Contractors who cut openings in steel storage tanks often may not use a flame or throw sparks. They need a portable magnetic carriage that clings to the tank wall and draws an abrasive waterjet along the cut at a steady speed. One worker sets it down, aims the jet, starts it and takes it off again. It works outdoors, wet and among spent garnet, on walls declared gas-free. If the power fails it must stay where it is, and it needs a safety-line point at either end.

Pump, garnet feeder and control box stand apart and exist already. The pump gives 3.5 l/min at 380 MPa through 1/4 inch coned steel tube with a 9/16-18 gland. Garnet is sucked through a 10 × 6 mm hose. The box supplies 24 V DC with an adjustable current limit, reads a 4.7 kΩ speed potentiometer, and connects by a five-core cable 10 mm thick.

The maker is a small machine builder with its own turning, milling, grinding, gear cutting, sheet-metal work and welding. It can buy castings, forgings, mouldings, extrusions, printed parts, heat treatment and coatings.

| Need | Target or limit |
|---|---|
| Yearly volume | 300 |
| Mass without lines | at most 15 kg |
| Size without lines, head upright and wound in | at most 520 × 290 × 260 mm |
| Hold on an upright wall, any heading, jet on, paint to 0.5 mm, plate from 8 mm | 1.5 times what the worst-loaded wheel needs |
| Pull to take it off by hand | at most 150 N |
| Travel, both ways | 60 to 750 mm/min |
| Sideways setting of the cut, head upright | at least 80 mm |
| Bevel | 0 to 40° |
| Stand-off | 2 to 4 mm, on flat plate and the outside of round shells from 3 m diameter |
| Weld cap running between the wheels | 3 mm high |

**Design reasoning**

**What pulls it off the wall**

I start with the jet. At 380 MPa water leaves at √(2 × 380×10⁶ / 1000) = 872 m/s. A 0.33 mm orifice with a flow coefficient of 0.7 passes 3.1 l/min. A 0.35 mm one would take 3.5, all that the pump has, so 0.33 it is. The thrust is 0.052 kg/s × 872 m/s = 45 N; I design for 54 N. With its lines the carriage weighs about 13.8 kg, or 135 N down the wall.

Electromagnets would let go when the supply fails, so the magnets are permanent. Fixed under the belly, they would have to stay clear of a 3 mm weld cap. I estimate that even a 1.5 mm gap cuts a wheel's pull from 450 to 150 N. The magnets therefore go into the wheels. Each of the four wheels has six N42 magnets, 20 × 12 mm, in an aluminium holder between two mild steel discs of 72 mm. Like poles face the same disc, so the flux passes from one rim to the other through the tank's plate. I estimate 335 N a wheel through 0.5 mm of paint. The worst wheel needs about 187 N, on a level cut with the jet uppermost and the head wound right out.

**Getting it off again**

That grip is also a handling problem: on bare steel, peeling it off by the handle would take about 590 N. I put an M8 jack screw on the jet side, 74 mm from the middle. The carriage tips about the far wheels' outer edge, 129 mm away. With 450 N a wheel the screw pushes with 2 × 450 × (97 + 13) / 129 ≈ 770 N, plus some weight. A 56 mm handwheel manages that. The screw lifts its side by 20 mm and tilts the carriage 9°, after which I estimate 130 N at the handle. On an upright wall so little grip may not carry 135 N, so the safety line must be taut from above before the jack is turned. For setting down, the screw is wound out first, or the wheels could snap the housing onto fingers; the line stays taut until it is wound back.

**One motor, two axles, no brake**

Climbing takes 135 N × 0.036 m = 4.9 N m at the axles. On wet paint I expect four wheels to slip at about 18 N m. Driving only one axle would leave about half of that, so both are driven, by two worms on one lengthwise shaft. The worms have one start and a lead angle of 3.2°, so they lock themselves and I need no brake.

A 70 W motor at 6,000 rpm needs more than the worms' 52:1. A planetary gearmotor in line with the worm shaft would be simple, but the motor is 108 mm long and only 101 mm lies between the worm wheels. I put it above, 55 mm over the worm shaft, and come down through three gear pairs: 17/58, 15/41 and 14/44. The total is 1,524:1, which gives 6000 / 1524 × π × 72 = 890 mm/min.

At its rated torque the motor could deliver 0.11 × 1524 × 0.33 ≈ 55 N m, if a third of the power gets through. The bronze worm wheels are rated for 12 N m and a peak of 24. The control box's current limit has to protect them. At 2 A of the motor's 4.2, which the model's notes still give, it would let through 55 × 2 / 4.2 = 26 N m, so it must be set to 1.8 A, or lower if a stall test shows more torque.

**A dry gear room between wet wheels**

The housing needs wheel wells open to the wall, two grease sumps between them and a closed room above. Milled from solid, it would start as a block of about 10 kg. At 300 a year I choose a sand casting in A356 with cores, 5 mm walls and 1.2° of draft, milled at its fits. Iron would weigh 2.7 times as much for the same walls. The sumps are milled off 4 mm above the wall.

Lip seals run on stainless sleeves beside the worm wheels. The axle bearings sit in turned caps outside the wheels. One cap has a spigot 0.5 mm eccentric; turning it steers the axle and takes out drift.

Three cast covers close the top. The middle one carries motor and reducer, so the last gear mesh spans the joint. A soft gasket would leave its centres uncertain, so this cover sits on four 0.4 mm steel shims set in the gasket, located by two dowels. Foam closes the seams to the other covers.

**Placing the jet**

With the head beside the housing, its 74 mm splash disc would have to clear the shield, 91 mm from the middle. The jet is then 128 mm out, and the height slide's handwheel 66 mm beyond it. With the handle 105 mm out on the other side, that makes 299 mm, over the limit. I put the head ahead of the front wheels, where it can wind inward.

A 16 mm stainless bar slides sideways in a brass seat, and an 18 mm post slides up and down in a bronze bush. Both have a rack, a handwheel, a guide key and a wing bolt. The bar travels 90 mm. The post goes 18 mm below its flat-plate setting, because a 3 m shell has fallen away 16 mm at the jet.

The bevel turns on a 16 mm spigot in a slit clamp. Tilting lifts the tip: at 40° the post would have to drop 29 mm. I let the head bracket swing on the post. Swung 50° inward first, it needs the post 7 mm up instead.

**380 MPa through a joint that turns**

Steel tube is stiff, so the head needs a swivel. Its stem is 5 mm with a 1.6 mm way. Pressure pushes it out with π/4 × 5² × 380 = 7.5 kN, which a 51101 thrust bearing carries. That push also squeezes the stem endwise, so the equivalent stress at its bore is 2 × 380 × 9.77 / 8.77 = 847 MPa. That calls for 17-4PH with a yield of 1,000 MPa, used from the elbow down to the orifice mount. Fixed joints seal on 58° cones in 60° seats or on lapped faces, and weep holes show leaks.

In the cutting head one 9.5 mm bore lines up the orifice mount (9.48) and the mixing tube (9.45), so at these sizes their clearances put them at most 0.035 mm apart. The garnet hose has no clamp: if the tube blocks, the hose should blow off before water reaches the feeder.

**Making, buying, assembling**

Shafts, caps and most water fittings are turned, and the shafts' running fits ground. Brackets are milled from 6061. The splash shield is 2 mm steel, laser cut and folded. I buy motor, magnets, bearings, seals, switch, potentiometer, connectors, sapphire orifice, carbide mixing tube and tube fittings.

Handle, worm wheels, wheels and axles go into the housing first, then caps, worm shaft and the socket with its leads. The drive is built on its cover and lowered into mesh. The other covers and the rest of the wiring follow, then shield, jack, slides, swivel and head.

**Check against the brief**

- Volume: the processes suit 300 a year; not costed.
- Mass: met, 12 kg estimated.
- Size: met, about 460 × 249 × 234 mm.
- Hold: to be tested, on 8 mm plate too; I estimate 335 / 187 = 1.8. Through 1 mm of paint it falls to about 1.2, so thicker coats are ruled out. On a 45° slant round a 3 m shell, though, one wheel stands up to 156 × 84 / 3000 = 4.4 mm off. With the jet uppermost, its thrust 168 mm out and 95 N of the weight 99 mm up then ask (54 × 168 + 95 × 99) / 84 + 54 / 2 = 247 N of one other wheel. That is a hold of 335 / 247 = 1.36, so it is missed there: the front axle must rock about the worm shaft, to stay in mesh, which costs a new housing. The rear wheels then take more of the tipping and the jack lifts the front ones later, so hold and take-off pull must be worked out anew, on flat plate too.
- Take-off pull: to be tested; 130 N estimated, after 16 turns of the jack under load.
- Travel: 750 mm/min met, with 890 at rated motor speed. Steady running at 60 is to be tested with the control box.
- Sideways setting: met, 90 mm. For a bevel the bar is first wound out 30 mm, which leaves 45.
- Bevel: met, 45°, though above about 42° the soft splash disc brushes the wall.
- Stand-off: met on flat plate, and on a 3 m shell for cuts round or along it, where the slide has under 2 mm left. The jet then meets the shell about 9° off square. Missed for slanting cuts on such a shell, most of all with the bar wound right out, where the slide is too short. The bracket is by then down on the tool holder, so the head must hang lower from it, by a length still to be worked out; that comes out of the 26 mm left in height. One handwheel turn moves 37.7 mm, so setting needs a gauge: a 2 mm strip of stainless steel, laser cut, comes loose with the carriage and is held under the mixing tube; it isn't in the model. Play in the bar's key can move the jet up to 0.7 mm, so I set 2 mm with the jet off and let the thrust take up the play.
- Weld cap: met between the wheels, with 1 mm to spare on flat plate and about 0.5 on a 3 m shell. The outer lobes clear only 2 mm, so a cap must not run under them.
- Power failure and safety line: it stays put, since magnets and worms need no power. The worms' 3.2° is under the friction angle of greased steel on bronze, about 6°, and the weight's 4.9 N m under the 18 at which wet wheels slip. Creep under vibration is to be tested. An M6 eye at either end takes the line; a fall on it is to be tested.
- Wet and garnet: lip seals, gaskets and O-rings close the gear room; how long they last is to be tested in spray with garnet.
- Sparks: the jet cuts without flame, but the motor has brushes and its housing isn't explosion-proof, so it may run only on walls declared gas-free.
- Connections: met, with a 9/16-18 port, a barb for 10 × 6 mm hose, a 4.7 kΩ potentiometer and a gland for the 10 mm cable.
- Water path: the static stress in the swivel's stem is within yield; fatigue from starting and stopping is to be tested. Where the elbow's bores cross, the hoop stress of about 380 MPa at least doubles, and 2 × 380 + 380 = 1,140 MPa is over yield. Before release that corner must be rounded and the elbow autofrettaged, and its life worked out.

I haven't put the lower-hanging head, a rocking axle or the elbow's rounded corner into the model that follows, and won't release it until all three are settled. The taut line and setting down by jack need no new parts.

design.py (build123d, millimetres) builds the pieces and their assembly, and ends with product, the parts list, where each made piece names the folder of its shop programs. Part 1 of 5:

FILE: design.py
"""Portable magnetic waterjet cutting carriage.

The steel wall that it clings to is the floor, z = 0. Sizes and places are in the carriage's own frame: it travels along +X,
its handle is on -Y and its jet on +Y. STANCE turns that frame into the product's, where it travels along +y.
"""
from math import acos, atan, atan2, copysign, cos, degrees, pi, radians, sin, sqrt, tan

from build123d import *


# ---- Housing
LENGTH, WIDTH, CORNER_R = 227, 134, 2
END, SIDE = LENGTH / 2, WIDTH / 2
JOINT_Z, DECK_Z = 117, 126
WALL, FLANGE_Z = 5, 107
DRAFT, BOSS_DRAFT, PAD_TAPER = 1.2, 2, degrees(atan(1 / 2))
CAST_R, BLEND_R, PAD_R = 3, 2, 5  # between walls, at the foot of a boss, at a pad's corners
GASKET_T, GASKET_GAP = 0.5, 0.4  # free, and screwed down
SHIM_BORE, SHIM_D = 4.1, 7  # rings in the gasket, on which the motor holder seats metal to metal
RIM_Z = JOINT_Z - GASKET_GAP
AXLE_X, AXLE_Z, LOBE_R = 78, 36, 34
END_LEAN = (END - AXLE_X - LOBE_R) / (JOINT_Z - AXLE_Z)  # the ends run out from the lobes, which gives them their draft
ARCH_R, HAUNCH_R, ARCH_Z = 64, 25, 54.5
WELL_R, WELL_IN, WELL_OUT, SUMP_Y = 38, 27, 57, 20  # wheel wells and the grease sump between them
BELLY_Z = 4  # the sumps are milled off to it, so that a weld cap of 3 passes between the wheels
HOOD_IN, HOOD_Y, HOOD_LIP_Z = 22, 62, 37
PAD_X, REAR_X = END + 2, END + 1.5  # machined pads at the front and rear
FRONT_PAD, FRONT_PAD_Z = (102, 47), 90
EYE_PAD_D, SCREW_PAD_D, STRAP_PAD_D = 16, 13, 10
EYE_Z = 51
SOCKET_Y, SOCKET_Z, SOCKET_D, SOCKET_SCREW_R = 31, 98, 16, 13
SOCKET_FLANGE_D, SOCKET_FLANGE, CABLE_D = 33, 2, 10
SOCKET_TURN, PLUG_L, PLUG_THREAD_Z = 150, 42, 33
PLUG_RIBS, PLUG_GRIP_D, PLUG_GRIP_Z = 24, 21, (13, 18)
CABLE_GLAND_L, CABLE_SLEEVE_D, CABLE_BEND_R, CABLE_BEND = 25, 12, 120, 12
SOCKET_BACK, SOCKET_POLES, SOCKET_AMPS, SOCKET_PIN_R, SOCKET_PIN_L = 8, 5, 7, 4, 4
SOCKET_PIN_D, SOCKET_CUP_D, SOCKET_FIRST_PIN = 2, 1.4, 216  # solder cups; the earth's, the fifth, lies toward the earth screw
EARTH_Y, EARTH_LUG_T, EARTH_BARREL = 42, 0.8, [(x, 0, 1.8) for x in (7, 12)]
BOND_Y, BOND_TURN, BOND_TAP = 10, 70, 8  # the second earth screw, on the rear bearing seat, bonds board and reducer cover
SERRATED_WASHER = (4.3, 8, 0.5)  # DIN 6798 A, pressed flat: it bites into the bare metal under an earth lug
STRAP_Y, STRAP_Z, STRAP_T, STRAP_DROOP = 28, 71.5, 2, 78
LABEL_T, REAR_LABEL = 0.3, (-35, 87)  # (y, z)

# ---- Dust covers and handle
PORT_X, PORT_Z, PORT_D = 80, 97, 22
DUST_D, DUST_T, DUST_DISH_D, DUST_FLOOR = 38, 3.5, 22.5, 2
DUST_SCREW_R, DUST_SINK_D, DUST_SINK = 15.25, 4.8, 2
DUST_RING_D, DUST_CORD, DUST_GROOVE_D, DUST_GROOVE = 19.5, 1.5, 19.6, (-3.5, -1.5)  # O-ring
HANDLE_X, HANDLE_Z, HANDLE_OUT = 49.5, 96, 33
HANDLE_D, HANDLE_L, HANDLE_END_R = 10, 117, 4
HANDLE_ROOT, HANDLE_NECK, HANDLE_TAPER = 11, 8, (15, 21)
HANDLE_SEAT_D, HANDLE_SEAT_T, HANDLE_SEAT_FLOOR = 22, 5, 2
HANDLE_BOSS, HANDLE_BOSS_D, HANDLE_POCKET, HANDLE_TAP = 10, 14, 4, 14.5

# ---- Top covers
TUNNEL_R, TUNNEL_END, DECK_EDGE_R = 33.5, -55, 1.5
COVER_WALL, RIM = 4, 11
FRONT_SEAM, REAR_SEAM, SEAM_GAP, SEAM_SEAL_T = 50, -40, 1, 1.5
MOTOR_COVER_X, HOLDER_X, REDUCER_COVER_X = (FRONT_SEAM + SEAM_GAP, LENGTH), (REAR_SEAM, FRONT_SEAM), (-LENGTH, REAR_SEAM - SEAM_GAP)
COVER_SCREW_Y, COVER_SCREW_X, TAIL_SCREW_X = 61.5, (107, 57, 43, -33, -47), -107
COVER_SINK_D, COVER_SCREW_SINK = 7.5, 4.5
COVER_HOLE = 4.3  # ISO 273 fine: wherever a cover settles, its seam's foam is squeezed by 23% or more
TAIL_SINK_D, TAIL_SCREW_SINK = 8.5, 2
COVER_DOWELS = [(x, COVER_SCREW_Y) for x in (30, -20)]
WARNING_LABEL_X, RATING_LABEL_X, LABEL_START = FRONT_SEAM + 1, REAR_SEAM + 6, 70
WARNING_LABEL, RATING_LABEL = (58, 86), (81, 89)  # length, and degrees round the tunnel
BLANK_BOSS, BLANK_BOSS_D, BLANK_BOSS_H = (-93, 51), 26, 1.5
FILLER, FILLER_Z = (82, -48), 130
FILLER_STEP_D, FILLER_STEP_H, FILLER_BOSS_D = 30, 2, 19
FILLER_HEAD_D, FILLER_HEAD_H = 14, 9
FILLER_D, FILLER_L, FILLER_NECK, FILLER_RELIEF, FILLER_RING_T = 10, 8, 8, 2.5, 1
BREATHER_D, BREATHER_TOP, VENT_D, VENT_Z = 2, 5, 1.5, 4
MEMBRANE_D, MEMBRANE_T, MEMBRANE_SEAT, MEMBRANE_DEPTH = 5.1, 3, 5, 3.5  # porous PTFE in the breather: air passes, water doesn't

# ---- Controls
PANEL_X, PANEL_Y = -80, -15
PANEL_L, PANEL_W, PANEL_T, PANEL_R, PANEL_MARGIN = 69, 40, 1.5, 10, 1.5
TOGGLE_Y, TOGGLE_PIVOT, TOGGLE_THROW = -33, 5, 20
POT_Y, POT_SWEEP = 0, 300
TICKS, TICK_R, TICK_L, TICK_W = 11, 16, 3, 0.3
PANEL_WALL, PANEL_PAD, TOGGLE_HOLE, POT_HOLE = 5.5, (30, 54), 12.2, 10.2
CONTROL_CORD, CONTROL_GLAND = 1.5, 1.15  # an O-ring on the shoulder of switch and potentiometer
CONTROL_RINGS = [(TOGGLE_Y, 12, 16), (POT_Y, 10, 14)]  # (y, the ring's bore, its gland)
SWITCH_DEPTH, SWITCH_LUG_L, SWITCH_LUG_PITCH = PANEL_WALL + 17, 6, (9, 10)
SWITCH_LUG_T, SWITCH_LUG_W, SWITCH_EYE, SWITCH_EYE_Z = 0.8, 4.8, (3.6, 1.6), -SWITCH_DEPTH - 3.2  # a slot for two wires
POT_LUG_X, POT_LUG_PITCH, POT_LUG_Z, POT_LUG_T = -16, 5, -PANEL_WALL - 7.7, 0.6
POT_EYE_D, POT_EYE_X = 1.2, POT_LUG_X + 2
KNOB_D, KNOB_H, KNOB_TOP_D, KNOB_GAP = 20, 22, 18.5, 1
KNOB_SKIRT_D, KNOB_SKIRT = 27, (2, 5.5)
KNOB_FLUTES, KNOB_FLUTE_D, KNOB_FLUTE_R, KNOB_FLUTE_Z = 12, 3, 10.3, 13
POINTER_W, POINTER_DEPTH = 1, 0.4
POT_SHAFT_D, KNOB_SCREW_Z, KNOB_SCREW_L = 6, 9, 6
KNOB_BORE, KNOB_BORE_TOP, KNOB_RECESS = POT_SHAFT_D + 0.05, 17, (17, 4)

# ---- Suppression board and wiring
BOARD_X, BOARD_Y, BOARD_Z = -86.5, 33.5, 115
BOARD_L, BOARD_W, BOARD_T = 40, 40, 1.6
BOARD_HOLES, BOARD_HOLE_D = [(3.5, y) for y in (-12.5, 12.5)], 3.2
# Pin 1 and turn of the headers for socket, motor, switch and potentiometer
BOARD_HEADERS = {"J1": (-15.5, -12, 0), "J2": (12.5, -15.5, 180), "J3": (-15.5, 11, 0), "J4": (-4, 16.5, -90)}
HEADER_PEG, HEADER_PEG_D = (1.5, 4.32), 3  # the snap peg of J3, a right-angle Micro-Fit 3.0 header, from its pin 1
SCREW_BOSS_D, SCREW_BOSS_DRAFT = 7.5, 6
CLIP_X, CLIP_Y, PLATE_CLIP_Z = (8, 38), 43.5, 95  # the motor lead's: two under the motor holder, one on the gear plate's edge
LOOM_CLIP, SWITCH_CLIP = (-84, 27.5, 90), (-104, -19, JOINT_Z)  # on a boss over the far wheel well, and on an ear of the reducer cover's rim
CLIP_REACH, CLIP_LOOP, CLIP_T, CLIP_TAP = 6, 4, 0.8, 6.5
MOTOR_FORK = (84, 32, 111)  # where the motor lead's braid ends
POWER_WIRE, SIGNAL_WIRE, SPEED_AMPS = "0.75 mm2 PTFE", "0.34 mm2 PTFE", 0.01  # PTFE stands the gear room's grease and the soldering iron

# ---- Shield
SHEET, SHEET_BEND, SHEET_CORNER_R = 2, 2, 2
SHIELD_Z, SHIELD_Y, SHIELD_REAR = 185, 91, -190
SHIELD_HEM_Z, SHIELD_LIP_Z = 5, 98
SHIELD_CUT_X, SHIELD_CUT_Y, SHIELD_CUT_R, SHIELD_TAIL_R = -53.5, 42, 16, 20
SHIELD_BENDS = (PAD_X - SHEET_BEND, SHIELD_Y - SHEET - SHEET_BEND)  # x and y at which the bends begin
SHIELD_SCREWS = [(-42, 107), (-8, 107)]  # (y, z)
SHIELD_SIDE_HOLE, SHIELD_FRONT_HOLE, SPACER_D = 7.5, 6.5, 18

# ---- Release jack, between housing and shield, inside the nearest kerf. Its wheel is reached through the shield's arch: 0.7 N m lifts the jet's side
# off the steel, and at a lift of 20 the handle takes the carriage off with about 130 N
JACK_BAR_L, JACK_T, JACK_H, JACK_TONGUE = 118, 14, 18, 18
JACK_Y, JACK_FOOT, JACK_TOP = SIDE + JACK_T / 2, 48, HANDLE_Z + JACK_H / 2
JACK_THREAD, JACK_TAP, JACK_L, JACK_TIP = (8, 1.25), 20, 85, 26  # parked, with its wheel tight against the bracket
JACK_NOSE_D, JACK_POINT_D, JACK_PIN_Z = 6, 4, 34
JACK_WHEEL_D, JACK_RIM, JACK_HUB_D, JACK_HUB_Z = 56, (38, 46), 18, 30
JACK_FLUTES, JACK_FLUTE_D, JACK_FLUTE_R = 16, 8, JACK_WHEEL_D / 2 + 2
JACK_TRAVEL = JACK_TIP + JACK_L - JACK_FOOT  # down until it comes out, as it must on a pipe under 219

# ---- Magnet wheels
WHEEL_D, WHEEL_Y = 2 * AXLE_Z, 42
POLE_T, POLE_BORE, POLE_SCREW_R = 7, 26, 28.5
MAGNETS, MAGNET_D, MAGNET_T, MAGNET_R = 6, 20, 12, 23.5  # N42, like poles on one disc: a knurled wheel pulls 385 N through 0.3 of paint, 225 N through 1
WHEEL_W, MAGNET_POCKET, MAGNET_WEB_D = MAGNET_T + 2 * POLE_T, MAGNET_D + 0.25, WHEEL_D - 2

# ---- Axles
AXLE_D, JOURNAL_D, AXLE_BEARING_Y = 14, 12, 60
AXLE_SHOULDER = AXLE_BEARING_Y - 0.1
AXLE_CLIP_D, AXLE_CLIP_T, CAP_CLIP_D, CAP_CLIP_T, GROOVE_PLAY = 17.6, 1, 24, 1.2, 0.1
HUB_WASHER_D, HUB_WASHER_T = 26, 1  # it covers the hub's O-ring, and stops the wheel against the circlip
AXLE_CLIP_Y = WHEEL_Y + WHEEL_W / 2 + HUB_WASHER_T
AXLE_GROOVE_D, AXLE_GROOVE = 13.4, (AXLE_CLIP_Y, AXLE_CLIP_Y + AXLE_CLIP_T + GROOVE_PLAY)  # DIN 471 14
CAP_GROOVE_D, CAP_GROOVE = 29.4, (AXLE_BEARING_Y - SIDE - CAP_CLIP_T - GROOVE_PLAY, AXLE_BEARING_Y - SIDE)  # DIN 472 28
KEY_W, KEY_L, KEY_SINK, KEY_RISE = 5, 28, 3, 2.3  # DIN 6885
HUB_CORD, HUB_GLAND_D, HUB_GLAND = 3.5, 19.8, 5  # an O-ring in each wheel's hub shuts the keyway's outer end
KEY_Y = WHEEL_Y + WHEEL_W / 2 - HUB_GLAND - KEY_L / 2  # a wheel's key drives its sleeve as well
KEY_PLACES = (-KEY_Y, 0, KEY_Y)
CAP_T, CAP_SPIGOT, CAP_PLAY, CAP_LEAD = 4, 38, 0.03, 0.5
CAP_REBATE_D, CAP_REBATE = 60, 1  # behind the flange, for a puller's claws
CAP_SCREW_Y, CAP_SCREW_L = 62.5, 12
COPPER_D, COPPER_T, COPPER_GRIP, COPPER_SINK = 22, 2, 0.07, 0.5
COPPER_BORE, COPPER_MOUTH = JOURNAL_D + 0.3, JOURNAL_D + 1.5
SLEEVE_D, SEAL_D, SEAL_T, SEAL_Y = 28, 35, 4, 21
SEAL_MOUTH_Y, SEAL_SPOT_D, SEAL_LEAD, SEAL_STOP_D = 25.5, 37, 0.5, 30
SLEEVE_RING_D, SLEEVE_CORD, SLEEVE_GLAND = 20, 2.5, 1.9  # an O-ring round the keyway, between sleeve and wheel
WORM_WHEEL_Z, WORM_WHEEL_FACE, WORM_WHEEL_SHIFT = 52, 10, -0.04
WORM_WHEEL_D, WORM_WHEEL_HUB, WORM_WHEEL_HUB_D = 55, 22, 26
WORM_WHEEL_FLARE = 0.2  # each gap opens so much toward the faces

# ---- Tracking adjuster: the front cap on the handle's side, with two notches for a hook spanner
ADJUSTER_NOTCH, ADJUSTER_NOTCH_DEPTH = 8, 2
ADJUSTER_D, ADJUSTER_THROW = 40, 0.5  # its spigot lies below the axle, so that no setting presses the wheel into its worm
ADJUSTER_GROOVE = (CAP_SCREW_Y - SIDE - 2, CAP_SCREW_Y - SIDE + 2)
ADJUSTER_LOCK_DIP = 15  # its set screw is reached from the front, under the wheel's hood

# ---- Worm shaft
WORM_MODULE, WORM_PITCH_D, WORM_L, WORM_SHAFT_D = 1, 18, 20, 10
WORM_HUB, WORM_HUB_D = 7, 15
WORM_LEAD, WORM_LEAD_ANGLE = pi * WORM_MODULE, degrees(atan(WORM_MODULE / WORM_PITCH_D))
WORM_Z = AXLE_Z + (WORM_PITCH_D + WORM_MODULE * WORM_WHEEL_Z) / 2
WORM_PIN = (WORM_L + WORM_HUB) / 2
SEAT_X, SEAT_Z, SEAT_T, SEAT_R = 96, 82, 9.5, 13.5
SEAT_EAR, SEAT_EAR_R, SEAT_LIP, GLAND_RECESS = 6, 4.5, 18, 0.5
SEAT_SCREW_X, SEAT_SCREW_Y = SEAT_X + SEAT_T / 2, 29
SEAT_DOWEL_Y, SEAT_DOWEL_L, SEAT_DOWEL_RIM = 36, 10, 4
END_PLAY_SCREW_L = 20
SEAT_LEDGE, SEAT_MARGIN = 2.5, 7  # of the housing's bosses: above a seat's floor, and round its screws
SEAT_FLOOR_W = 15  # the cutter stops short of the loom clip's boss

# ---- Reducer; pinions are shifted out and gears in by SHIFT modules
FINE, COARSE = 0.5, 0.8  # modules
HELIX, PRESSURE_ANGLE, SHIFT, BACKLASH = 10, 20, 0.3, 0.05
MOTOR_TEETH, FIRST_GEAR = 17, 58
FIRST_PINION, SECOND_GEAR = 15, 41
SECOND_PINION, THIRD_GEAR = 14, 44
THIRD_BACKLASH = 0.1  # this mesh spans the joint face: its centres may close by 0.2
REDUCTION = FIRST_GEAR / MOTOR_TEETH * SECOND_GEAR / FIRST_PINION * THIRD_GEAR / SECOND_PINION * WORM_WHEEL_Z
MOTOR_X, MOTOR_D, MOTOR_L = -20, 55, 105
MOTOR_PILOT, MOTOR_SCREW_R, MOTOR_SHAFT_D = 18, 19, 5
MOTOR_LUG_R, MOTOR_LUG, MOTOR_TAB = 16.5, 7, (0.8, 4.8)  # tabs DIN 46244 4.8 x 0.8
MOTOR_VOLTS, MOTOR_AMPS, MOTOR_RPM = 24, 4.2, 6000
PLATE_T, PLATE_W, PLATE_FOOT, PLATE_TOP, PLATE_CROWN_R = 8, 90, 80, 116, 26
BRIDGE_X, BRIDGE_T, BRIDGE_MARGIN, BRIDGE_SINK = -58, 7, 7, 3
PLATE_X, PINION_COLLAR_X = MOTOR_X - PLATE_T, BRIDGE_X + 0.2
STAGE_X = (-32.5, -45, -52.5)  # middle of each mesh
MOTOR_FACE, FINE_FACE, COARSE_FACE = 7, 5, 6
GEAR_HUB, GEAR_HUB_D, THIRD_HUB_D = 6, 14, 16
GEAR_SEAT_D, MOTOR_PINION_BORE, BEARING_LIP = 8, MOTOR_SHAFT_D + 0.02, 10.5
MOTOR_HUB, MOTOR_HUB_D, MOTOR_PIN_D, MOTOR_PIN_L = 6, 7.5, 1.5, 8  # the pinion slides on and is pinned, so that no press loads the motor's bearings
MOTOR_PIN = (MOTOR_FACE + MOTOR_HUB) / 2
FIRST_SHOULDER, SECOND_SHOULDER = STAGE_X[0] - FINE_FACE / 2 - GEAR_HUB, STAGE_X[1] - COARSE_FACE / 2
FIRST_TEETH_X, SECOND_TEETH_X = (FIRST_SHOULDER - 8, FIRST_SHOULDER), (SECOND_SHOULDER - 8.5, SECOND_SHOULDER)
GEAR_PIN_X = (STAGE_X[0] - (FINE_FACE + GEAR_HUB) / 2, STAGE_X[1] + (COARSE_FACE + GEAR_HUB) / 2, STAGE_X[2] - (COARSE_FACE + GEAR_HUB) / 2)
CENTRES = (FINE * (MOTOR_TEETH + FIRST_GEAR) / 2 / cos(radians(HELIX)),
           COARSE * (FIRST_PINION + SECOND_GEAR) / 2,
           COARSE * (SECOND_PINION + THIRD_GEAR) / 2)
FIRST_AT = (0, DECK_Z - CENTRES[0])  # (y, z)
DROP = FIRST_AT[1] - WORM_Z
SPLAY = acos((CENTRES[1] ** 2 + DROP ** 2 - CENTRES[2] ** 2) / (2 * CENTRES[1] * DROP))
SECOND_AT = (CENTRES[1] * sin(SPLAY), FIRST_AT[1] - CENTRES[1] * cos(SPLAY))
# Each pinion points a tooth at its gear, which turns a gap to it: degrees from +y toward +z.
FIRST_SPIN, SECOND_SPIN = degrees(SPLAY) - 90, degrees(atan2(WORM_Z - SECOND_AT[1], -SECOND_AT[0]))
GEAR_SPIN = (90 + 180 / FIRST_GEAR, FIRST_SPIN + 180 + 180 / SECOND_GEAR, SECOND_SPIN + 180 + 180 / THIRD_GEAR)
PILLARS = [(-23, 106), (25, 111), (37.5, 88)]  # (y, z)
PILLAR_D, PILLAR_PEG, PILLAR_GRIP, PILLAR_SPIGOT, PILLAR_TAP = 10, 6, 0.025, 7, 12
LUG_Y, LUG_W, LUG_T, LUG_STOCK = 38, 11, 9, 1.5
LUG_FOOT, LUG_TOP, LUG_SCREW_Z, LUG_DOWEL_Z = 96, PLATE_TOP + 0.8, 110, 101

# ---- Cross bar and height post
BAR_X, BAR_Z, BAR_START, BAR_END = 143, 117, -67, 90
BAR_D, BAR_BORE, BAR_CREST = 16, 9, 7.4
POST_X, POST_Y, POST_D, POST_TOP = 173.5, 100, 18, 201
POST_FOOT, POST_CREST = 35, 8.3
POST_GROOVE_D, POST_CLIP_D, POST_CLIP_T = 17, 21.8, 1.2  # DIN 471 18 carries the head while its pinch screw is slack
CROSS_RANGE, HEIGHT_RANGE = (-15, 75), (-18, 48)  # wound right down, the tip keeps its stand-off round a shell of 2.7 m
GUIDE_Y, GUIDE_Z = 42, BAR_Z - BAR_D / 2 - 8.5  # the bar's guide screw
CROSS_LOCK_Y, HEIGHT_LOCK_Z = 52, 95  # wing bolts
UNLOCKED, CROSS_LOCK_TURNS, HEIGHT_LOCK_TURNS = 90, 8, 4.25  # one wing bolt comes out, a handwheel keeps the other captive
LOCK_PAD_D, LOCK_PAD_L, LOCK_NOSE_D, LOCK_NOSE_L = 4.8, 4, 3.8, 2
KEYWAY_W, KEYWAY_DEPTH, KEYWAY_RISE = 4, 2, 2.2  # in a slide, and in its guide
GUIDE_KEY, GUIDE_KEY_H, GUIDE_KEY_PLAY = (-10, 14), 4, 0.03  # centres of its ends, from its screw
NOTCH_W, NOTCH_DEPTH = 4.2, 2
BAR_KEYWAY = (GUIDE_Y + GUIDE_KEY[0] - CROSS_RANGE[1], GUIDE_Y + GUIDE_KEY[1] - CROSS_RANGE[0] + 1)  # centres of its ends
POST_KEYWAY = (BAR_Z - GUIDE_KEY[1] - HEIGHT_RANGE[1], BAR_Z - GUIDE_KEY[0] - HEIGHT_RANGE[0])

# ---- Feed pinions and handwheels; threads are (diameter, pitch)
FEED_BOSS_D, FEED_MOUTH = 22, 20
FEED_TEETH, FEED_FACE, FEED_SHAFT_D, FEED_JOURNAL = 15, 10, 8, 10
FEED_THREAD, FEED_TAP, FEED_ROOM_D, FEED_ROOM = (16, 1), 11, 15, FEED_FACE / 2 + 0.1
FEED_R = COARSE * FEED_TEETH / 2
FEED_REACH = FEED_R + COARSE * (SHIFT - 1)  # from a rack's crest to its pinion's axis
CROSS_PINION_X, CROSS_PINION_Y = BAR_X + BAR_CREST + FEED_REACH, 35
HEIGHT_PINION_X, HEIGHT_PINION_Z = POST_X + POST_CREST + FEED_REACH, 118
GLAND_FLATS, GLAND_HEX_T = 19, 5.8
GLAND_TIP, GLAND_NOSE_D = -7.5, 12
BRAKE_WASHER = (8.4, 16, 0.5)  # DIN 137, drawn flat: squeezed to 0.7 under a handwheel, it keeps the rack from running back
HANDWHEEL_AT, HANDWHEEL_D, HANDWHEEL_H = 26.5, 40, 32
HANDWHEEL_RIM, HANDWHEEL_HUB, HANDWHEEL_CROWN, HANDWHEEL_PIN = 12, 17, 32, 6
HANDWHEEL_BORE = 17
FLUTES, FLUTE_D, FLUTE_R = 8, 12, HANDWHEEL_D / 2 + 3.5

# ---- Cross-feed seat
SLEEVE_FROM, SLEEVE_TO, SLEEVE_OD = 14, 59, 28
WAIST_FROM, WAIST_TO, WAIST_D = 23, 54, 25
OILER_X, OILER_D, OILER_BOSS_D, OILER_H = BAR_X - 3, 3, 9, 16
BARREL_FOOT = 102.5
FOOT_Y, FOOT_Z = 24, 81
FOOT_W, FOOT_H, FOOT_T = 48, 30, 8
FOOT_RELIEF, FOOT_RELIEF_DEPTH = (14, 16), 3
FOOT_SCREWS = [(FOOT_Y + y, FOOT_Z + z) for y in (-17, 17) for z in (-8, 8)]
WEB_SECTIONS = [(PAD_X + FOOT_T, FOOT_Z, 17.8, 25), (BAR_X - 6, 98, 18.4, 44), (BAR_X + 8, BAR_Z, 19, 17)]  # (x, z, width, height)

# ---- Bar holder and tool holder
HOLDER_HALF, HOLDER_FROM, HOLDER_TO, HOLDER_H = 15, SLEEVE_TO - CROSS_RANGE[0], 124, 28
BAR_PIN_Y, BAR_PIN_D, BAR_PIN_L = 82, 4, 26
SPIGOT_D, SPIGOT_SLIT, SPIGOT_LEAD, SPIGOT_END = 16, 1.5, 0.5, BAR_X - HOLDER_HALF - 0.1
SPIGOT_WASHER_D, SPIGOT_WASHER_T = 22, 4
LOCK_X, LOCK_Y, LOCK_STUD_L = 141, 114, 50
COLLAR_H, COLLAR_BORE, COLLAR_NECK_D, COLLAR_FOOT_D, COLLAR_FOOT = 14, 8.5, 18, 20, 4
TOOL_FACE, TOOL_HALF = BAR_X + HOLDER_HALF + 0.05, 13.5
TOOL_FOOT, TOOL_TOP = 87, HEIGHT_PINION_Z + FEED_BOSS_D / 2
TOOL_NOSE_X, TOOL_SLOPE_Y, TOOL_SLOPE = HEIGHT_PINION_X + FEED_BOSS_D / 2, 96, 30  # the pinion's boss falls away over its short journal

# ---- The height slide's bushes, wiper and oiler
BUSH_D, BUSH_SKIRT_D, BUSH_FOOT = 22.5, 24, 43  # the skirt covers the rack at every height
BUSH_WINDOW, BUSH_PAD_HOLE = FEED_ROOM_D + 1, 5.5
BUSH_WINDOW_X, BUSH_WINDOW_Z = POST_CREST + FEED_REACH - BUSH_WINDOW / 2, (HEIGHT_PINION_Z - BUSH_WINDOW / 2, HEIGHT_PINION_Z + BUSH_WINDOW / 2)
BUSH_KEYWAY = (BAR_Z - GUIDE_KEY[1] - 1, TOOL_TOP + 1)  # centres of its ends
SCRAPER_D, SCRAPER_L = 19, 4  # the skirt ends in a lip that scrapes the post
WIPER_D, WIPER_T, WIPER_GRIP = 26, 2, 0.1  # a rubber ring on the tool holder wipes it above
OIL_Z, OIL_GROOVE_D, BALL_OILER_D, BALL_OILER_L = 106, 19, 6, 6
OIL_GROOVE = (OIL_Z - OILER_D / 2, OIL_Z + OILER_D / 2)
PINION_BUSH_D, PINION_BUSH_L = 10, 5

# ---- Head bracket; heights are above the wall
ARM_REACH, ARM_SWING = 59.5, -7
ARM_TAIL, ARM_W, ARM_Z = 23, 34, 150.5
POST_GROOVE = (ARM_Z - POST_CLIP_T, ARM_Z + GROOVE_PLAY)
NECK_X, NECK_R, STEP_LEAN = 21, 7.5, 30
BLOCK_FROM, BLOCK_TO, BLOCK_W, BLOCK_Z, BLOCK_TOP = 31, 93, 50, 139.5, 178.5
STEP_X = BLOCK_FROM - (ARM_Z - BLOCK_Z) * tan(radians(STEP_LEAN))
PINCH_X, PINCH_Z, PINCH_SLIT = -15, 164.5, 2
PINCH_SINK_D, PINCH_SINK = 11, 6
CLAMP_L, CLAMP_Z, CLAMP_T, CLAMP_BORE = 53, 179.5, 10, 34.5
CLAMP_PITCH, CLAMP_SINK_D, CLAMP_SINK = 36, 8, 4.5

# ---- Bevel: the jet leans away from the carriage. The bracket is first swung inward on the post, so that the tip still reaches the wall
BEVEL_RANGE, BEVEL_FEED = (0, 45), 30  # the cross feed is wound out so far first
SWING_RANGE, BEVEL_SWING = (-51, 56), 50
STOP_R, STOP_START, STOP_SLOT, STOP_DEPTH = 15, -BEVEL_RANGE[1] / 2, 6.1, 4.5
STOP_PIN_D, STOP_PIN_L, STOP_PIN_OUT, STOP_PIN_HOLE = 6, 12, 4, 5.98
STOP_AT = (POST_Y + STOP_R * cos(radians(STOP_START)), BAR_Z + STOP_R * sin(radians(STOP_START)))
SCALE_R, SCALE_STEP, SCALE_MAIN, SCALE_TICKS, INDEX_L = 11.5, 5, 15, (2, 3.5), 4
MARK_W, MARK_DEPTH = 0.5, 0.2

# ---- Swivel
SWIVEL_D, SWIVEL_NECK, SWIVEL_LIP, SWIVEL_FLATS = 40, 34, 32, 24
SWIVEL_FOOT, SWIVEL_SEAT_Z, SWIVEL_TOP = 131, 145, CLAMP_Z + CLAMP_T
HP_SEAL_D, HP_SEAL_Z, HP_SEAL_SQUEEZE = 9, 148.5, 0.08
HP_FLOOR_D, HP_MOUTH_D = 8.7, 9.8  # the pocket at the end of the seal's reamed bore, and its lead-in
CHAMBER_D, CHAMBER_Z = 26.1, 164
STEM_D, STEM_WAY, SPINDLE_D = 5, 1.6, 12
STEM_FOOT, STEM_LEAD = HP_SEAL_Z - 2, 0.8  # the full rod runs right through the seal, and ends in a pocket under it
HP_FLOOR_Z, HP_FLOOR_R = STEM_FOOT - 0.5, 2  # the pocket's corner is round, since the pressure comes and goes with each cut
COLLAR_D, COLLAR_Z, THRUST_Z = 25, 164.5, 170
TOMMY_D, TOMMY_DEPTH, TOMMY_Z = 3.1, 5, (COLLAR_Z + THRUST_Z) / 2  # a pin of 3 through the seal's weep hole holds the spindle's collar
DRAIN_D, DRAIN = 37, (TOMMY_Z - 3, TOMMY_Z + 3)  # a groove leads from that hole to the bracket's, however the body is turned
THRUST_D, THRUST_RING = 26, 4.5  # bearing 51101: each ring with half of the balls' height
SPINDLE_THREAD, SPINDLE_THREAD_Z = (10, 1), 204
BACKUP_D, BACKUP_Z, BACKUP_TOP, STEM_GUIDE = HP_SEAL_D - 0.02, 153.5, 155.5, STEM_D + 0.03
RETAINER_THREAD, RETAINER_Z, RETAINER_NOSE, RETAINER_BORE = (14, 1), 157.5, 1.7, 5.3
RETAINER_HOLE, RETAINER_HOLE_R = 1.5, 4.5
NUT_THREAD, NUT_Z, NUT_THREAD_Z, NUT_TOP = (28, 1), THRUST_Z + 2 * THRUST_RING, 182, 193
NUT_BORE, NUT_PILOT, NUT_HOLE, NUT_HOLE_R = 18, CHAMBER_D - 0.02, 3, 13.5
NUT_RELIEF, UNDERCUT = (NUT_THREAD_Z - 1, NUT_THREAD_Z + 1), 0.3

# ---- Elbow, and the cone-and-thread joint for 1/4 inch high-pressure tube: 9/16-18 port 11.2 deep, 60 degree seat, way 2.4
ELBOW_L, ELBOW_W, ELBOW_Z, ELBOW_TOP, ELBOW_EDGE = 36, 20, 194, 234, 0.4
INLET_Z, INLET_ANGLE, WEEP_D = 219, 123, 1.5
TUBE_D, TUBE_L, WATER_D = 6.35, 120, 2.1
GLAND_THREAD, PORT_BORE = (14.29, 1.411), 2.4
CONE_TIP, CONE_MOUTH, CONE_ANGLE = 3.2, 5, 60
NOSE_ANGLE = 58  # a male cone is slimmer than its seat, and seals on a line at its tip
TUBE_COLLAR, TUBE_GLAND = (3, 12), (5, 18)  # their threads, from the tube's tip
TUBE_TIP, SPINDLE_TIP, ADAPTOR_TIP = 5.25, 209, 144  # where the cones end
INLET_WAY, WEEP_BACK, WEEP_DEPTH = ELBOW_L / 2 + 2, 2.8, 8
SWIVEL_WEEPS = [(WEEP_D, (0, SWIVEL_FLATS / 2, ADAPTOR_TIP - WEEP_BACK)), (TOMMY_D, (0, DRAIN_D / 2, TOMMY_Z))]

# ---- Cutting head
ADAPTOR_HEX, ADAPTOR_FLATS = (120, 129.5), 21
HEAD_TOP, HEAD_D, HEAD_NECK = 117, 26, 23
HEAD_FLATS, HEAD_STEP_Z = (74, 86), 98
NOZZLE_NUT_TOP, NOZZLE_NOSE_D = 70, 18
DISC_D, DISC_Z, DISC_FACE_D, DISC_FACE_Z = 74, 34, 60, 45
DISC_HUB_D, DISC_TOP, DISC_RIM = 22, 55, 3

# ---- Inside the cutting head
ADAPTOR_THREAD, ADAPTOR_THREAD_Z = (16, 1.5), (109, 138.5)
ADAPTOR_NOSE, ADAPTOR_LAND, ADAPTOR_CONE_D = 11, 7.5, 7
HEAD_FOOT, HEAD_BORE, HEAD_TAP_Z = 61.5, 9.5, 104
MOUNT_ROOM, MOUNT_SPIGOT, MOUNT_Z, MOUNT_TOP, JET_WAY = 13, HEAD_BORE - 0.02, 100, 102.5, 1
ORIFICE_D, JEWEL_D, JEWEL_T, JEWEL_Z = 0.33, 2.5, 1.5, 100.9  # wider than the adaptor's bore, which keeps it in when the flow reverses at shut-off
JEWEL_SEAT, JEWEL_GRIP, JEWEL_LEAD = 4, 0.1, 0.25
INSERT_TOP, INSERT_BORE, INSERT_ROOF, INSERT_EYE = 96, 4.5, 93.5, 1.5
STANDOFF, MIXING_D, MIXING_L = 3, 9.45, 76.2
INSERT_D, INSERT_FOOT = HEAD_BORE - 0.03, STANDOFF + MIXING_L
GARNET_Z, GARNET_ANGLE, GARNET_D = 91, 70, 4
GARNET_FLAT, GARNET_SPOT = 11.5, 12
INSERT_FLAT, INSERT_FLAT_Z, INSERT_SCREW_L = 4.4, (GARNET_Z - 3, GARNET_Z + 3), 8
NIPPLE_THREAD, NIPPLE_TIP, NIPPLE_FLATS = (8, 1), -6.5, 10
HOSE_D, HOSE_BORE, NIPPLE_NECK, NIPPLE_END = 10, 6, (5, 12), 18
COLLET_Z, COLLET_SEAT_Z, COLLET_TAPER = 56, 59, 1 / 3  # on the diameter
COLLET_D, COLLET_BORE, COLLET_SLIT = 12.5, 9.3, 1
NOZZLE_THREAD, NOZZLE_RELIEF = (18, 1.5), (COLLET_SEAT_Z, COLLET_SEAT_Z + 2.5)
DISC_WALL = 4

# ---- Standard parts and fits
BEARINGS = {"708": (8, 12.5, 22, 7), "686": (6, 8.2, 13, 5), "6001": (12, 17.1, 28, 8), "6801": (12, 14.9, 21, 5)}  # ISO 15: bore, inner ring, outside, width
CAP_HEADS = {2.5: (4.5, 2), 3: (5.5, 2.5), 4: (7, 3), 5: (8.5, 4), 6: (10, 5)}  # ISO 4762: head, key
WASHERS, WASHER_T = {4: (4.3, 9), 5: (5.3, 10), 6: (6.4, 12)}, {4: 0.8, 5: 1, 6: 1.6}  # ISO 7089
CLEAR = {2.5: 2.9, 3: 3.4, 4: 4.5, 5: 5.5, 6: 6.6, 8: 9}
TIGHT, SLIP = 0.008, 0.04  # a journal in its bearing; a shaft in a hub or guide
DOWEL_D, DOWEL_L, DOWEL_PRESS, DOWEL_SLIP = 3, 16, 2.98, 3.02  # ISO 2338 m6, and its reamed holes
DOWEL_SLOT = 1.5  # between the centres of its ends
PIN_D, PIN_L, PIN_HOLLOW = 2.5, 14, 0.6  # ISO 8752; the hollow is a share of the diameter
COUNTERSINK_D = 9  # for ISO 10642 M4
MILLED_R = 6.5  # inside corners, for a cutter of 12
BOTH = (-1, 1)
CUT = Mode.SUBTRACT
X, Y, Z = Vector(1, 0, 0), Vector(0, 1, 0), Vector(0, 0, 1)
STANCE = Rot(0, 0, 90)

# ---- Material and finish of each piece that is made
OLIVE, BRIGHT, ZINC, BLACK = "#8c8d66 paint", "stainless steel", "zinc steel", "blackened steel"
ALLOY, HARD_STAINLESS = "aluminium 6061-T6", "stainless steel 17-4PH"  # the latter bought aged to H1025: 1000 MPa yield
MADE = {
    "Housing": ("aluminium A356", OLIVE),
    "Rear motor cover": ("aluminium A356", OLIVE),
    "Motor holder": ("aluminium A356", OLIVE),
    "Reducer cover": ("aluminium A356", OLIVE),
    "Cover gasket": ("rubber NBR", "black rubber"),
    "Socket gasket": ("rubber NBR", "black rubber"),
    "Seam seal": ("foam", "black rubber"),
    "Filler plug": ("acetal (POM)", "black plastic"),
    "Dust cover": (ALLOY, OLIVE),
    "Handle bar": ("stainless steel 304", BRIGHT),
    "Handle post": ("stainless steel 304", BRIGHT),
    "Handle seat": (ALLOY, OLIVE),
    "Splash shield": ("structural steel S355", "#c9d0d3 paint"),
    "Shield spacer": (ALLOY, "aluminium"),
    "Jack bracket": (ALLOY, "aluminium"),
    "Jack screw": (HARD_STAINLESS, BRIGHT),
    "Jack wheel": (ALLOY, "aluminium"),
    "Axle": ("stainless steel 303", BRIGHT),
    "Worm wheel": ("bronze CuSn12", "bronze"),
    "Axle sleeve": ("stainless steel 303", BRIGHT),
    "Magnet holder": (ALLOY, "aluminium"),
    "Pole disc": ("mild steel S235", ZINC),
    "Axle cap": (ALLOY, OLIVE),
    "Tracking adjuster": (ALLOY, OLIVE),
    "Copper gland": ("bronze CuSn12", "bronze"),
    "Worm shaft": ("steel C45", BLACK),
    "Worm": ("alloy steel 42CrMo4", BLACK),
    "Front bearing seat": (ALLOY, "aluminium"),
    "Rear bearing seat": (ALLOY, "aluminium"),
    "Bearing gland": ("steel C45", BLACK),
    "Motor pinion": ("alloy steel 42CrMo4", BLACK),
    "First gear": ("alloy steel 42CrMo4", BLACK),
    "Second gear": ("alloy steel 42CrMo4", BLACK),
    "Third gear": ("alloy steel 42CrMo4", BLACK),
    "First pinion shaft": ("alloy steel 42CrMo4", BLACK),
    "Second pinion shaft": ("alloy steel 42CrMo4", BLACK),
    "Gear plate": (ALLOY, "aluminium"),
    "Pillar": ("free-cutting steel 11SMnPb30", BLACK),
    "Gear bridge": (ALLOY, "aluminium"),
    "Control panel": ("aluminium 5052-H32", "black paint"),
    "Speed knob": ("acetal (POM)", "black plastic"),
    "Suppression board": ("FR4", "green plastic"),
    "Cross-feed seat": ("brass CC754S", "brass"),
    "Cross bar": ("stainless steel 304", BRIGHT),
    "Feed pinion": ("stainless steel 420", BRIGHT),
    "Pinion gland": ("brass C360", "chrome"),
    "Handwheel": (ALLOY, "polished aluminium"),
    "Guide key": ("bronze CuAl10", "bronze"),
    "Lock pad": ("brass C360", "brass"),
    "Bar holder": (ALLOY, "aluminium"),
    "Lock collar": ("brass C360", "brass"),
    "Tool holder": (ALLOY, "aluminium"),
    "Post bush": ("bronze CuSn12", "bronze"),
    "Post wiper": ("rubber NBR", "black rubber"),
    "Spigot washer": ("stainless steel 303", BRIGHT),
    "Height post": ("stainless steel 303", BRIGHT),
    "Head bracket": (ALLOY, "aluminium"),
    "Clamp plate": ("stainless steel 304", BRIGHT),
    "Swivel body": (HARD_STAINLESS, BRIGHT),
    "Back-up ring": ("beryllium copper", "bronze"),
    "Seal retainer": (HARD_STAINLESS, BRIGHT),
    "Swivel spindle": (HARD_STAINLESS, BRIGHT),
    "Swivel nut": (HARD_STAINLESS, BLACK),
    "Elbow": (HARD_STAINLESS, BRIGHT),
    "Inlet adaptor": (HARD_STAINLESS, BRIGHT),
    "Head body": (HARD_STAINLESS, BRIGHT),
    "Orifice mount": (HARD_STAINLESS, BRIGHT),
    "Jewel ring": ("acetal (POM)", "white plastic"),
    "Chamber insert": ("tungsten carbide", "steel"),
    "Garnet nipple": ("stainless steel 303", BRIGHT),
    "Collet": ("PEEK", "#cfc8b0 plastic"),
    "Nozzle nut": ("stainless steel 303", BRIGHT),
    "Splash disc": ("rubber PU", "#17b3b8 plastic"),
}


# ---------------------------------------------------------------- features
def across(y):
    """Sketch plane (x, z) at y; it extrudes toward -y."""
    return Plane.XZ.offset(-y)

def rod(d, start, end, mode=Mode.ADD):
    """A round boss from one point to another."""
    way = Vector(end) - Vector(start)
    with Locations(Plane(start, z_dir=way)):
        Cylinder(d / 2, way.length, align=(Align.CENTER, Align.CENTER, Align.MIN), mode=mode)


def bore(d, start, end):
    rod(d, start, end, CUT)


def holes(d, places, way, depth):
    with Locations([Plane(at, z_dir=way) for at in places]):
        Cylinder(d / 2, depth, align=(Align.CENTER, Align.CENTER, Align.MIN), mode=CUT)


def axial_bore(d, z0, z1):
    bore(d, (0, 0, z0), (0, 0, z1))


def cross_hole(d, z, angle=0, reach=20):
    x, y = reach * cos(radians(angle)), reach * sin(radians(angle))
    bore(d, (-x, -y, z), (x, y, z))


def block(xs, ys, zs, mode=Mode.ADD):
    with Locations((sum(xs) / 2, sum(ys) / 2, sum(zs) / 2)):
        Box(abs(xs[1] - xs[0]), abs(ys[1] - ys[0]), abs(zs[1] - zs[0]), mode=mode)


def turned(*corners):
    """Half section of a turned piece, from (diameter, z) corners."""
    with BuildSketch(Plane.XZ) as section:
        with BuildLine():
            Polyline([(d / 2, z) for d, z in corners], close=True)
        make_face()
    return section.sketch


def groove(d, z0, z1):
    """A ring groove from outside, down to diameter d."""
    revolve(turned((d, z0), (d + 8, z0), (d + 8, z1), (d, z1)), Axis.Z, mode=CUT)


def hexagon(flats, z, rotation=0):
    with BuildSketch(Plane.XY.offset(z)) as section:
        RegularPolygon(flats / 2, 6, major_radius=False, rotation=rotation)
    return section.sketch


def relief(thread):
    """Depth on the diameter, and width, of a thread's relief."""
    return 1.5 * thread[1], thread[1] + 1


def stud(thread, shoulder, tip):
    """Corners of a male thread, from the relief at its shoulder to the chamfer at its tip."""
    d, (depth, width), way = thread[0], relief(thread), copysign(1, tip - shoulder)
    return [(d - depth, shoulder), (d - depth, shoulder + way * width), (d, shoulder + way * width), (d, tip - way * depth / 2), (d - depth, tip)]


def cone_run(d, angle=CONE_ANGLE):
    """Length of a sealing cone from its tip out to diameter d."""
    return (d - CONE_TIP) / 2 / tan(radians(angle / 2))


def cone_port(plane, thread, tip, d, depth):
    """A threaded high-pressure port along the plane's z: the cone's tip lies so deep, and a bore d goes on from its seat."""
    floor = tip - cone_run(CONE_MOUTH)
    port = turned((0, 0), (thread[0], 0), (thread[0], floor), (CONE_MOUTH, floor), (d, tip - cone_run(d)), (d, depth), (0, depth))
    revolve(plane.location * port, Axis(plane.origin, plane.z_dir), mode=CUT)


def tip_circle(module, count, shift, helix=0):
    return module * (count / cos(radians(helix)) + 2 + 2 * shift)


def gear_outline(module, count, shift=0.0, helix=0.0, backlash=BACKLASH):
    """Involute teeth, 2.25 modules deep, one of them on +X."""
    alpha = atan(tan(radians(PRESSURE_ANGLE)) / cos(radians(helix)))
    pitch = module * count / 2 / cos(radians(helix))
    base, tip, root = pitch * cos(alpha), tip_circle(module, count, shift, helix) / 2, pitch - module * (1.25 - shift)
    half = pi / 2 / count + (shift * module * tan(alpha) - backlash / 2) / pitch + tan(alpha) - alpha
    start = max(base, root)
    radii = [start + (tip - start) * f for f in (0, 0.4, 1)]

    def point(r, tooth, side):
        roll = acos(min(base / r, 1))
        angle = 2 * pi * tooth / count + side * (half - tan(roll) + roll)
        return r * cos(angle), r * sin(angle)

    edges = []
    for k in range(count):
        for side in BOTH:
            edges.append(Edge.make_three_point_arc(*(point(r, k, side) for r in radii)))
            if start > root:
                edges.append(Edge.make_line(point(root, k, side), point(start, k, side)))
        edges.append(Edge.make_line(point(tip, k, -1), point(tip, k, 1)))
        edges.append(Edge.make_line(point(root, k, 1), point(root, k + 1, -1)))
    return Face(Wire(edges))


def spur_teeth(count, shift, z0, z1, backlash=BACKLASH):
    extrude(Pos(0, 0, z0) * gear_outline(COARSE, count, shift, backlash=backlash), z1 - z0, dir=(0, 0, 1))


def helical_teeth(module, count, shift, helix, face):
    """Teeth centred on z = 0; a positive helix is right-handed."""
    twist = degrees(2 * face * sin(radians(helix)) / (module * count))
    outline = Pos(0, 0, -face / 2) * Rot(0, 0, -twist / 2) * gear_outline(module, count, shift, helix)
    add(Solid.extrude_linear_with_rotation(outline, (0, 0, -face / 2), (0, 0, face), twist))


def rack_places(mesh, travel):
    """The middle of each tooth gap of a rack, and the ends of its flat."""
    pitch = pi * COARSE
    gaps = [mesh + k * pitch for k in range(-round(travel[1] / pitch) - 3, round(-travel[0] / pitch) + 4)]
    return gaps, (round(gaps[0] - pitch / 2, 1), round(gaps[-1] + pitch / 2, 1))


def rack_gaps(crest, mesh, travel):
    """The flat and tooth gaps of a round rack along Z, facing +X, with a gap at z = mesh."""
    slope, half, root = tan(radians(PRESSURE_ANGLE)), pi * COARSE / 4 + BACKLASH / 2, crest - 2.25 * COARSE
    wide, narrow, (places, (start, end)) = half + COARSE * slope, half - 1.25 * COARSE * slope, rack_places(mesh, travel)
    corners = [corner for z in places for corner in ((crest, z - wide), (root, z - narrow), (root, z + narrow), (crest, z + wide))]
    with BuildSketch(Plane.XZ) as gaps:
        with BuildLine():
            Polyline((crest + 2, start), (crest, start), *corners, (crest, end), (crest + 2, end), close=True)
        make_face()
    return gaps.sketch


def guide_keyway(plane, ends):
    """A closed keyway along the plane's x, for the key that guides and stops a slide."""
    with BuildSketch(plane) as slot:
        SlotCenterPoint((sum(ends) / 2, 0), (ends[1], 0), KEYWAY_W)
    return slot.sketch


def engrave(strokes, way):
    """A vee groove from one end of each stroke to the other."""
    for start, end in strokes:
        with BuildSketch(Plane((start + end) / 2, x_dir=end - start, z_dir=way)) as mark:
            SlotCenterToCenter((end - start).length, MARK_W)
        extrude(mark.sketch, MARK_DEPTH, taper=45, mode=CUT)


def blend(part):
    """A cast fillet where the last feature meets the body."""
    fillet(part.edges(Select.NEW), BLEND_R)


def dowel_holes(places, z0, z1):
    """For two dowels in a row along X: a hole for the first, and a slot for the second."""
    with BuildSketch(Plane.XY.offset(z0)) as pair:
        with Locations(places[0]):
            Circle(DOWEL_SLIP / 2)
        with Locations(places[1]):
            SlotCenterToCenter(DOWEL_SLOT, DOWEL_SLIP)
    extrude(pair.sketch, z1 - z0, mode=CUT)


def hub_bore(length):
    """Bore and DIN 6885 keyway for the axle."""
    axial_bore(AXLE_D, -length, length)
    block((0, AXLE_D / 2 + KEY_RISE), (-KEY_W / 2, KEY_W / 2), (-length, length), CUT)


def pinion_pocket(centre, way):
    """Journal, room and threaded mouth for a feed pinion."""
    centre, way = Vector(centre), Vector(way)
    mouth = centre + way * FEED_MOUTH
    bore(FEED_SHAFT_D, mouth, centre - way * FEED_JOURNAL)
    bore(FEED_ROOM_D, mouth, centre - way * FEED_ROOM)
    bore(FEED_THREAD[0], mouth, mouth - way * FEED_TAP)


def ring(inside, outside, length):
    with BuildPart() as part:
        with BuildSketch():
            Circle(outside / 2)
            Circle(inside / 2, mode=CUT)
        extrude(amount=length)
    return part.part


def on_circle(r, count, start=0):
    return [(r * cos(radians(start + 360 * k / count)), r * sin(radians(start + 360 * k / count))) for k in range(count)]


AXLES = (AXLE_X, -AXLE_X)
CORNERS = [(x, s) for x in AXLES for s in BOTH]
CAP_SEATS = [(ADJUSTER_D, AXLE_Z - ADJUSTER_THROW), *[(CAP_SPIGOT, AXLE_Z)] * 3]  # (diameter, z) at each corner
# Where each cap's set screw points at its axle, and the way it comes from
CAP_LOCKS = [(Vector(x, s * CAP_SCREW_Y, AXLE_Z), -Z if k else X.rotate(Axis.Y, ADJUSTER_LOCK_DIP)) for k, (x, s) in enumerate(CORNERS)]
SEAT_SCREWS = [(i * SEAT_SCREW_X, j * SEAT_SCREW_Y) for i in BOTH for j in BOTH]
SEAT_DOWELS = [(s * SEAT_SCREW_X, s * SEAT_DOWEL_Y) for s in BOTH]
DUST_SCREWS = [(s * PORT_X + x, PORT_Z + z) for s in BOTH for x, z in on_circle(DUST_SCREW_R, 3, 90)]
SOCKET_SCREWS = [(SOCKET_Y + y, SOCKET_Z + z) for y, z in on_circle(SOCKET_SCREW_R, 3, SOCKET_TURN)]
MOTOR_SCREWS = [(y, DECK_Z + z) for y, z in on_circle(MOTOR_SCREW_R, 4, 45)]
COVER_SCREWS = [(x, s * COVER_SCREW_Y) for x in COVER_SCREW_X for s in BOTH]
HOLDER_SCREWS = [(x, y) for x, y in COVER_SCREWS if REAR_SEAM < x < FRONT_SEAM]
TAIL_SCREWS = [(TAIL_SCREW_X, s * COVER_SCREW_Y) for s in BOTH]
REAR_PADS = [((SOCKET_Y, SOCKET_Z), SOCKET_FLANGE_D), ((0, WORM_Z), SCREW_PAD_D), ((STRAP_Y, STRAP_Z), STRAP_PAD_D), ((0, EYE_Z), EYE_PAD_D)]
BOARD_SCREWS = [(BOARD_X + x, BOARD_Y + y) for x, y in BOARD_HOLES]
LUG_DOWELS = [(s * LUG_Y, LUG_DOWEL_Z) for s in BOTH]
CLIP_SCREWS = [(x, CLIP_Y) for x in CLIP_X]
CLAMP_SCREWS = [(i * CLAMP_PITCH / 2, j * CLAMP_PITCH / 2) for i in BOTH for j in BOTH]


# ---------------------------------------------------------------- housing and covers
def side_outline(wall, top):
    """The housing from the side, less a wall: two lobes with the arch between them, and ends that lean out by their draft."""
    foot = AXLE_X + LOBE_R - wall
    half = [(AXLE_X, AXLE_Z - 10), (foot, AXLE_Z), (foot + END_LEAN * (top - AXLE_Z), top)]
    with BuildSketch() as outline:
        Polygon(*half, *[(-x, z) for x, z in reversed(half)], align=None)
        with Locations((0, ARCH_Z - ARCH_R)):
            Circle(ARCH_R + wall, mode=CUT)
        with Locations([Location((x, AXLE_Z), 90) for x in AXLES]):
            Circle(LOBE_R - wall)
        fillet([outline.vertices().sort_by_distance((s * (AXLE_X - LOBE_R + wall), AXLE_Z + 3))[0] for s in BOTH], HAUNCH_R + wall)
    return outline.sketch


def well_lean(z):
    """How far the side of a wheel well has drawn back at a height."""
    return (AXLE_Z + WELL_R - z) * tan(radians(DRAFT))


def room_section(top):
    """The gear room from the end; the walls thicken into the flanges of the joint face."""
    half = [(SIDE - WALL, 0), (SIDE - WALL, FLANGE_Z - RIM + WALL), (SIDE - RIM, FLANGE_Z), (SIDE - RIM, top)]
    with BuildSketch(Plane.YZ) as section:
        Polygon(*half, *[(-y, z) for y, z in reversed(half)], align=None)
        fillet(section.vertices().filter_by_position(Axis.Y, 1, JOINT_Z), 2 * CAST_R)
    return section.sketch


def gear_room(top):
    """The cored inside of the housing: the room over the wheel wells and the grease sump between them."""
    outline = side_outline(WALL, top + 10)
    with BuildPart() as sump:
        extrude(Plane.XZ * outline, SIDE, both=True)
        with BuildSketch(Plane.YZ):
            Polygon(*[(s * (SUMP_Y - well_lean(z)), z) for s, z in ((-1, 0), (1, 0), (1, 2 * top), (-1, 2 * top))], align=None)
        extrude(amount=LENGTH, both=True, mode=Mode.INTERSECT)
        fillet([edge for edge in sump.edges() if abs(edge.center().Y) > 1 and edge.center().Z < top], CAST_R)
    with BuildPart() as room:
        with BuildSketch(Plane.XZ):
            add(outline)
            with Locations([(x, AXLE_Z) for x in AXLES]):
                Circle(WELL_R + WALL, mode=CUT)
        extrude(amount=SIDE, both=True)
        fillet(room.edges().filter_by(Axis.Y).filter_by_position(Axis.Z, 0, top), CAST_R + 1)
        extrude(room_section(2 * top), LENGTH, both=True, mode=Mode.INTERSECT)
        fillet([edge for edge in room.edges() if abs(edge.center().Y) > 1 and edge.center().Z < top and edge.length < END], CAST_R)
        # Bosses for the two bearing seats, the rear one with room for the earth screw
        for side, near, far in ((1, SEAT_SCREW_Y, SEAT_DOWEL_Y), (-1, SEAT_DOWEL_Y, EARTH_Y)):
            with BuildSketch(Plane.XY.offset(SEAT_Z + SEAT_LEDGE)):
                with Locations((side * END, (far - near) / 2)):
                    RectangleRounded(2 * (END - SEAT_SCREW_X + SEAT_MARGIN), near + far + 2 * SEAT_MARGIN, PAD_R)
            extrude(amount=AXLE_Z - SEAT_Z, taper=-BOSS_DRAFT, mode=CUT)
            blend(room)
        # Bosses for handle and shield
        with BuildSketch(*[Plane((i * HANDLE_X, j * (SIDE - HANDLE_BOSS), HANDLE_Z), x_dir=-Z, z_dir=Y * j) for i in BOTH for j in BOTH]):
            Circle(HANDLE_BOSS_D / 2)
        extrude(amount=HANDLE_BOSS - WALL + 1, taper=-38, mode=CUT)
        blend(room)
        # Boss for the socket loom's clip
        with BuildSketch(Plane(LOOM_CLIP)):
            Circle(SCREW_BOSS_D / 2)
        extrude(amount=AXLE_Z + WELL_R - LOOM_CLIP[2], taper=-SCREW_BOSS_DRAFT, mode=CUT)
        blend(room)
        add(sump.part)
        split(bisect_by=Plane.XY.offset(top), keep=Keep.BOTTOM)
    return room.part


def wheel_wells():
    corners = ((WELL_IN, -1, -WALL), (WELL_OUT, 1, -WALL), (WELL_OUT, 1, JOINT_Z), (WELL_IN, -1, JOINT_Z))
    with BuildPart() as wells:
        for x in AXLES:
            rod(2 * WELL_R, (x, 0, AXLE_Z), (x, SIDE, AXLE_Z))
        with BuildSketch(Plane.YZ):
            Polygon(*[(y + s * well_lean(z), z) for y, s, z in corners], align=None)
        extrude(amount=LENGTH, both=True, mode=Mode.INTERSECT)
        fillet(wells.edges().filter_by(GeomType.LINE, reverse=True), CAST_R)
        mirror(about=Plane.XZ)
    return wells.part
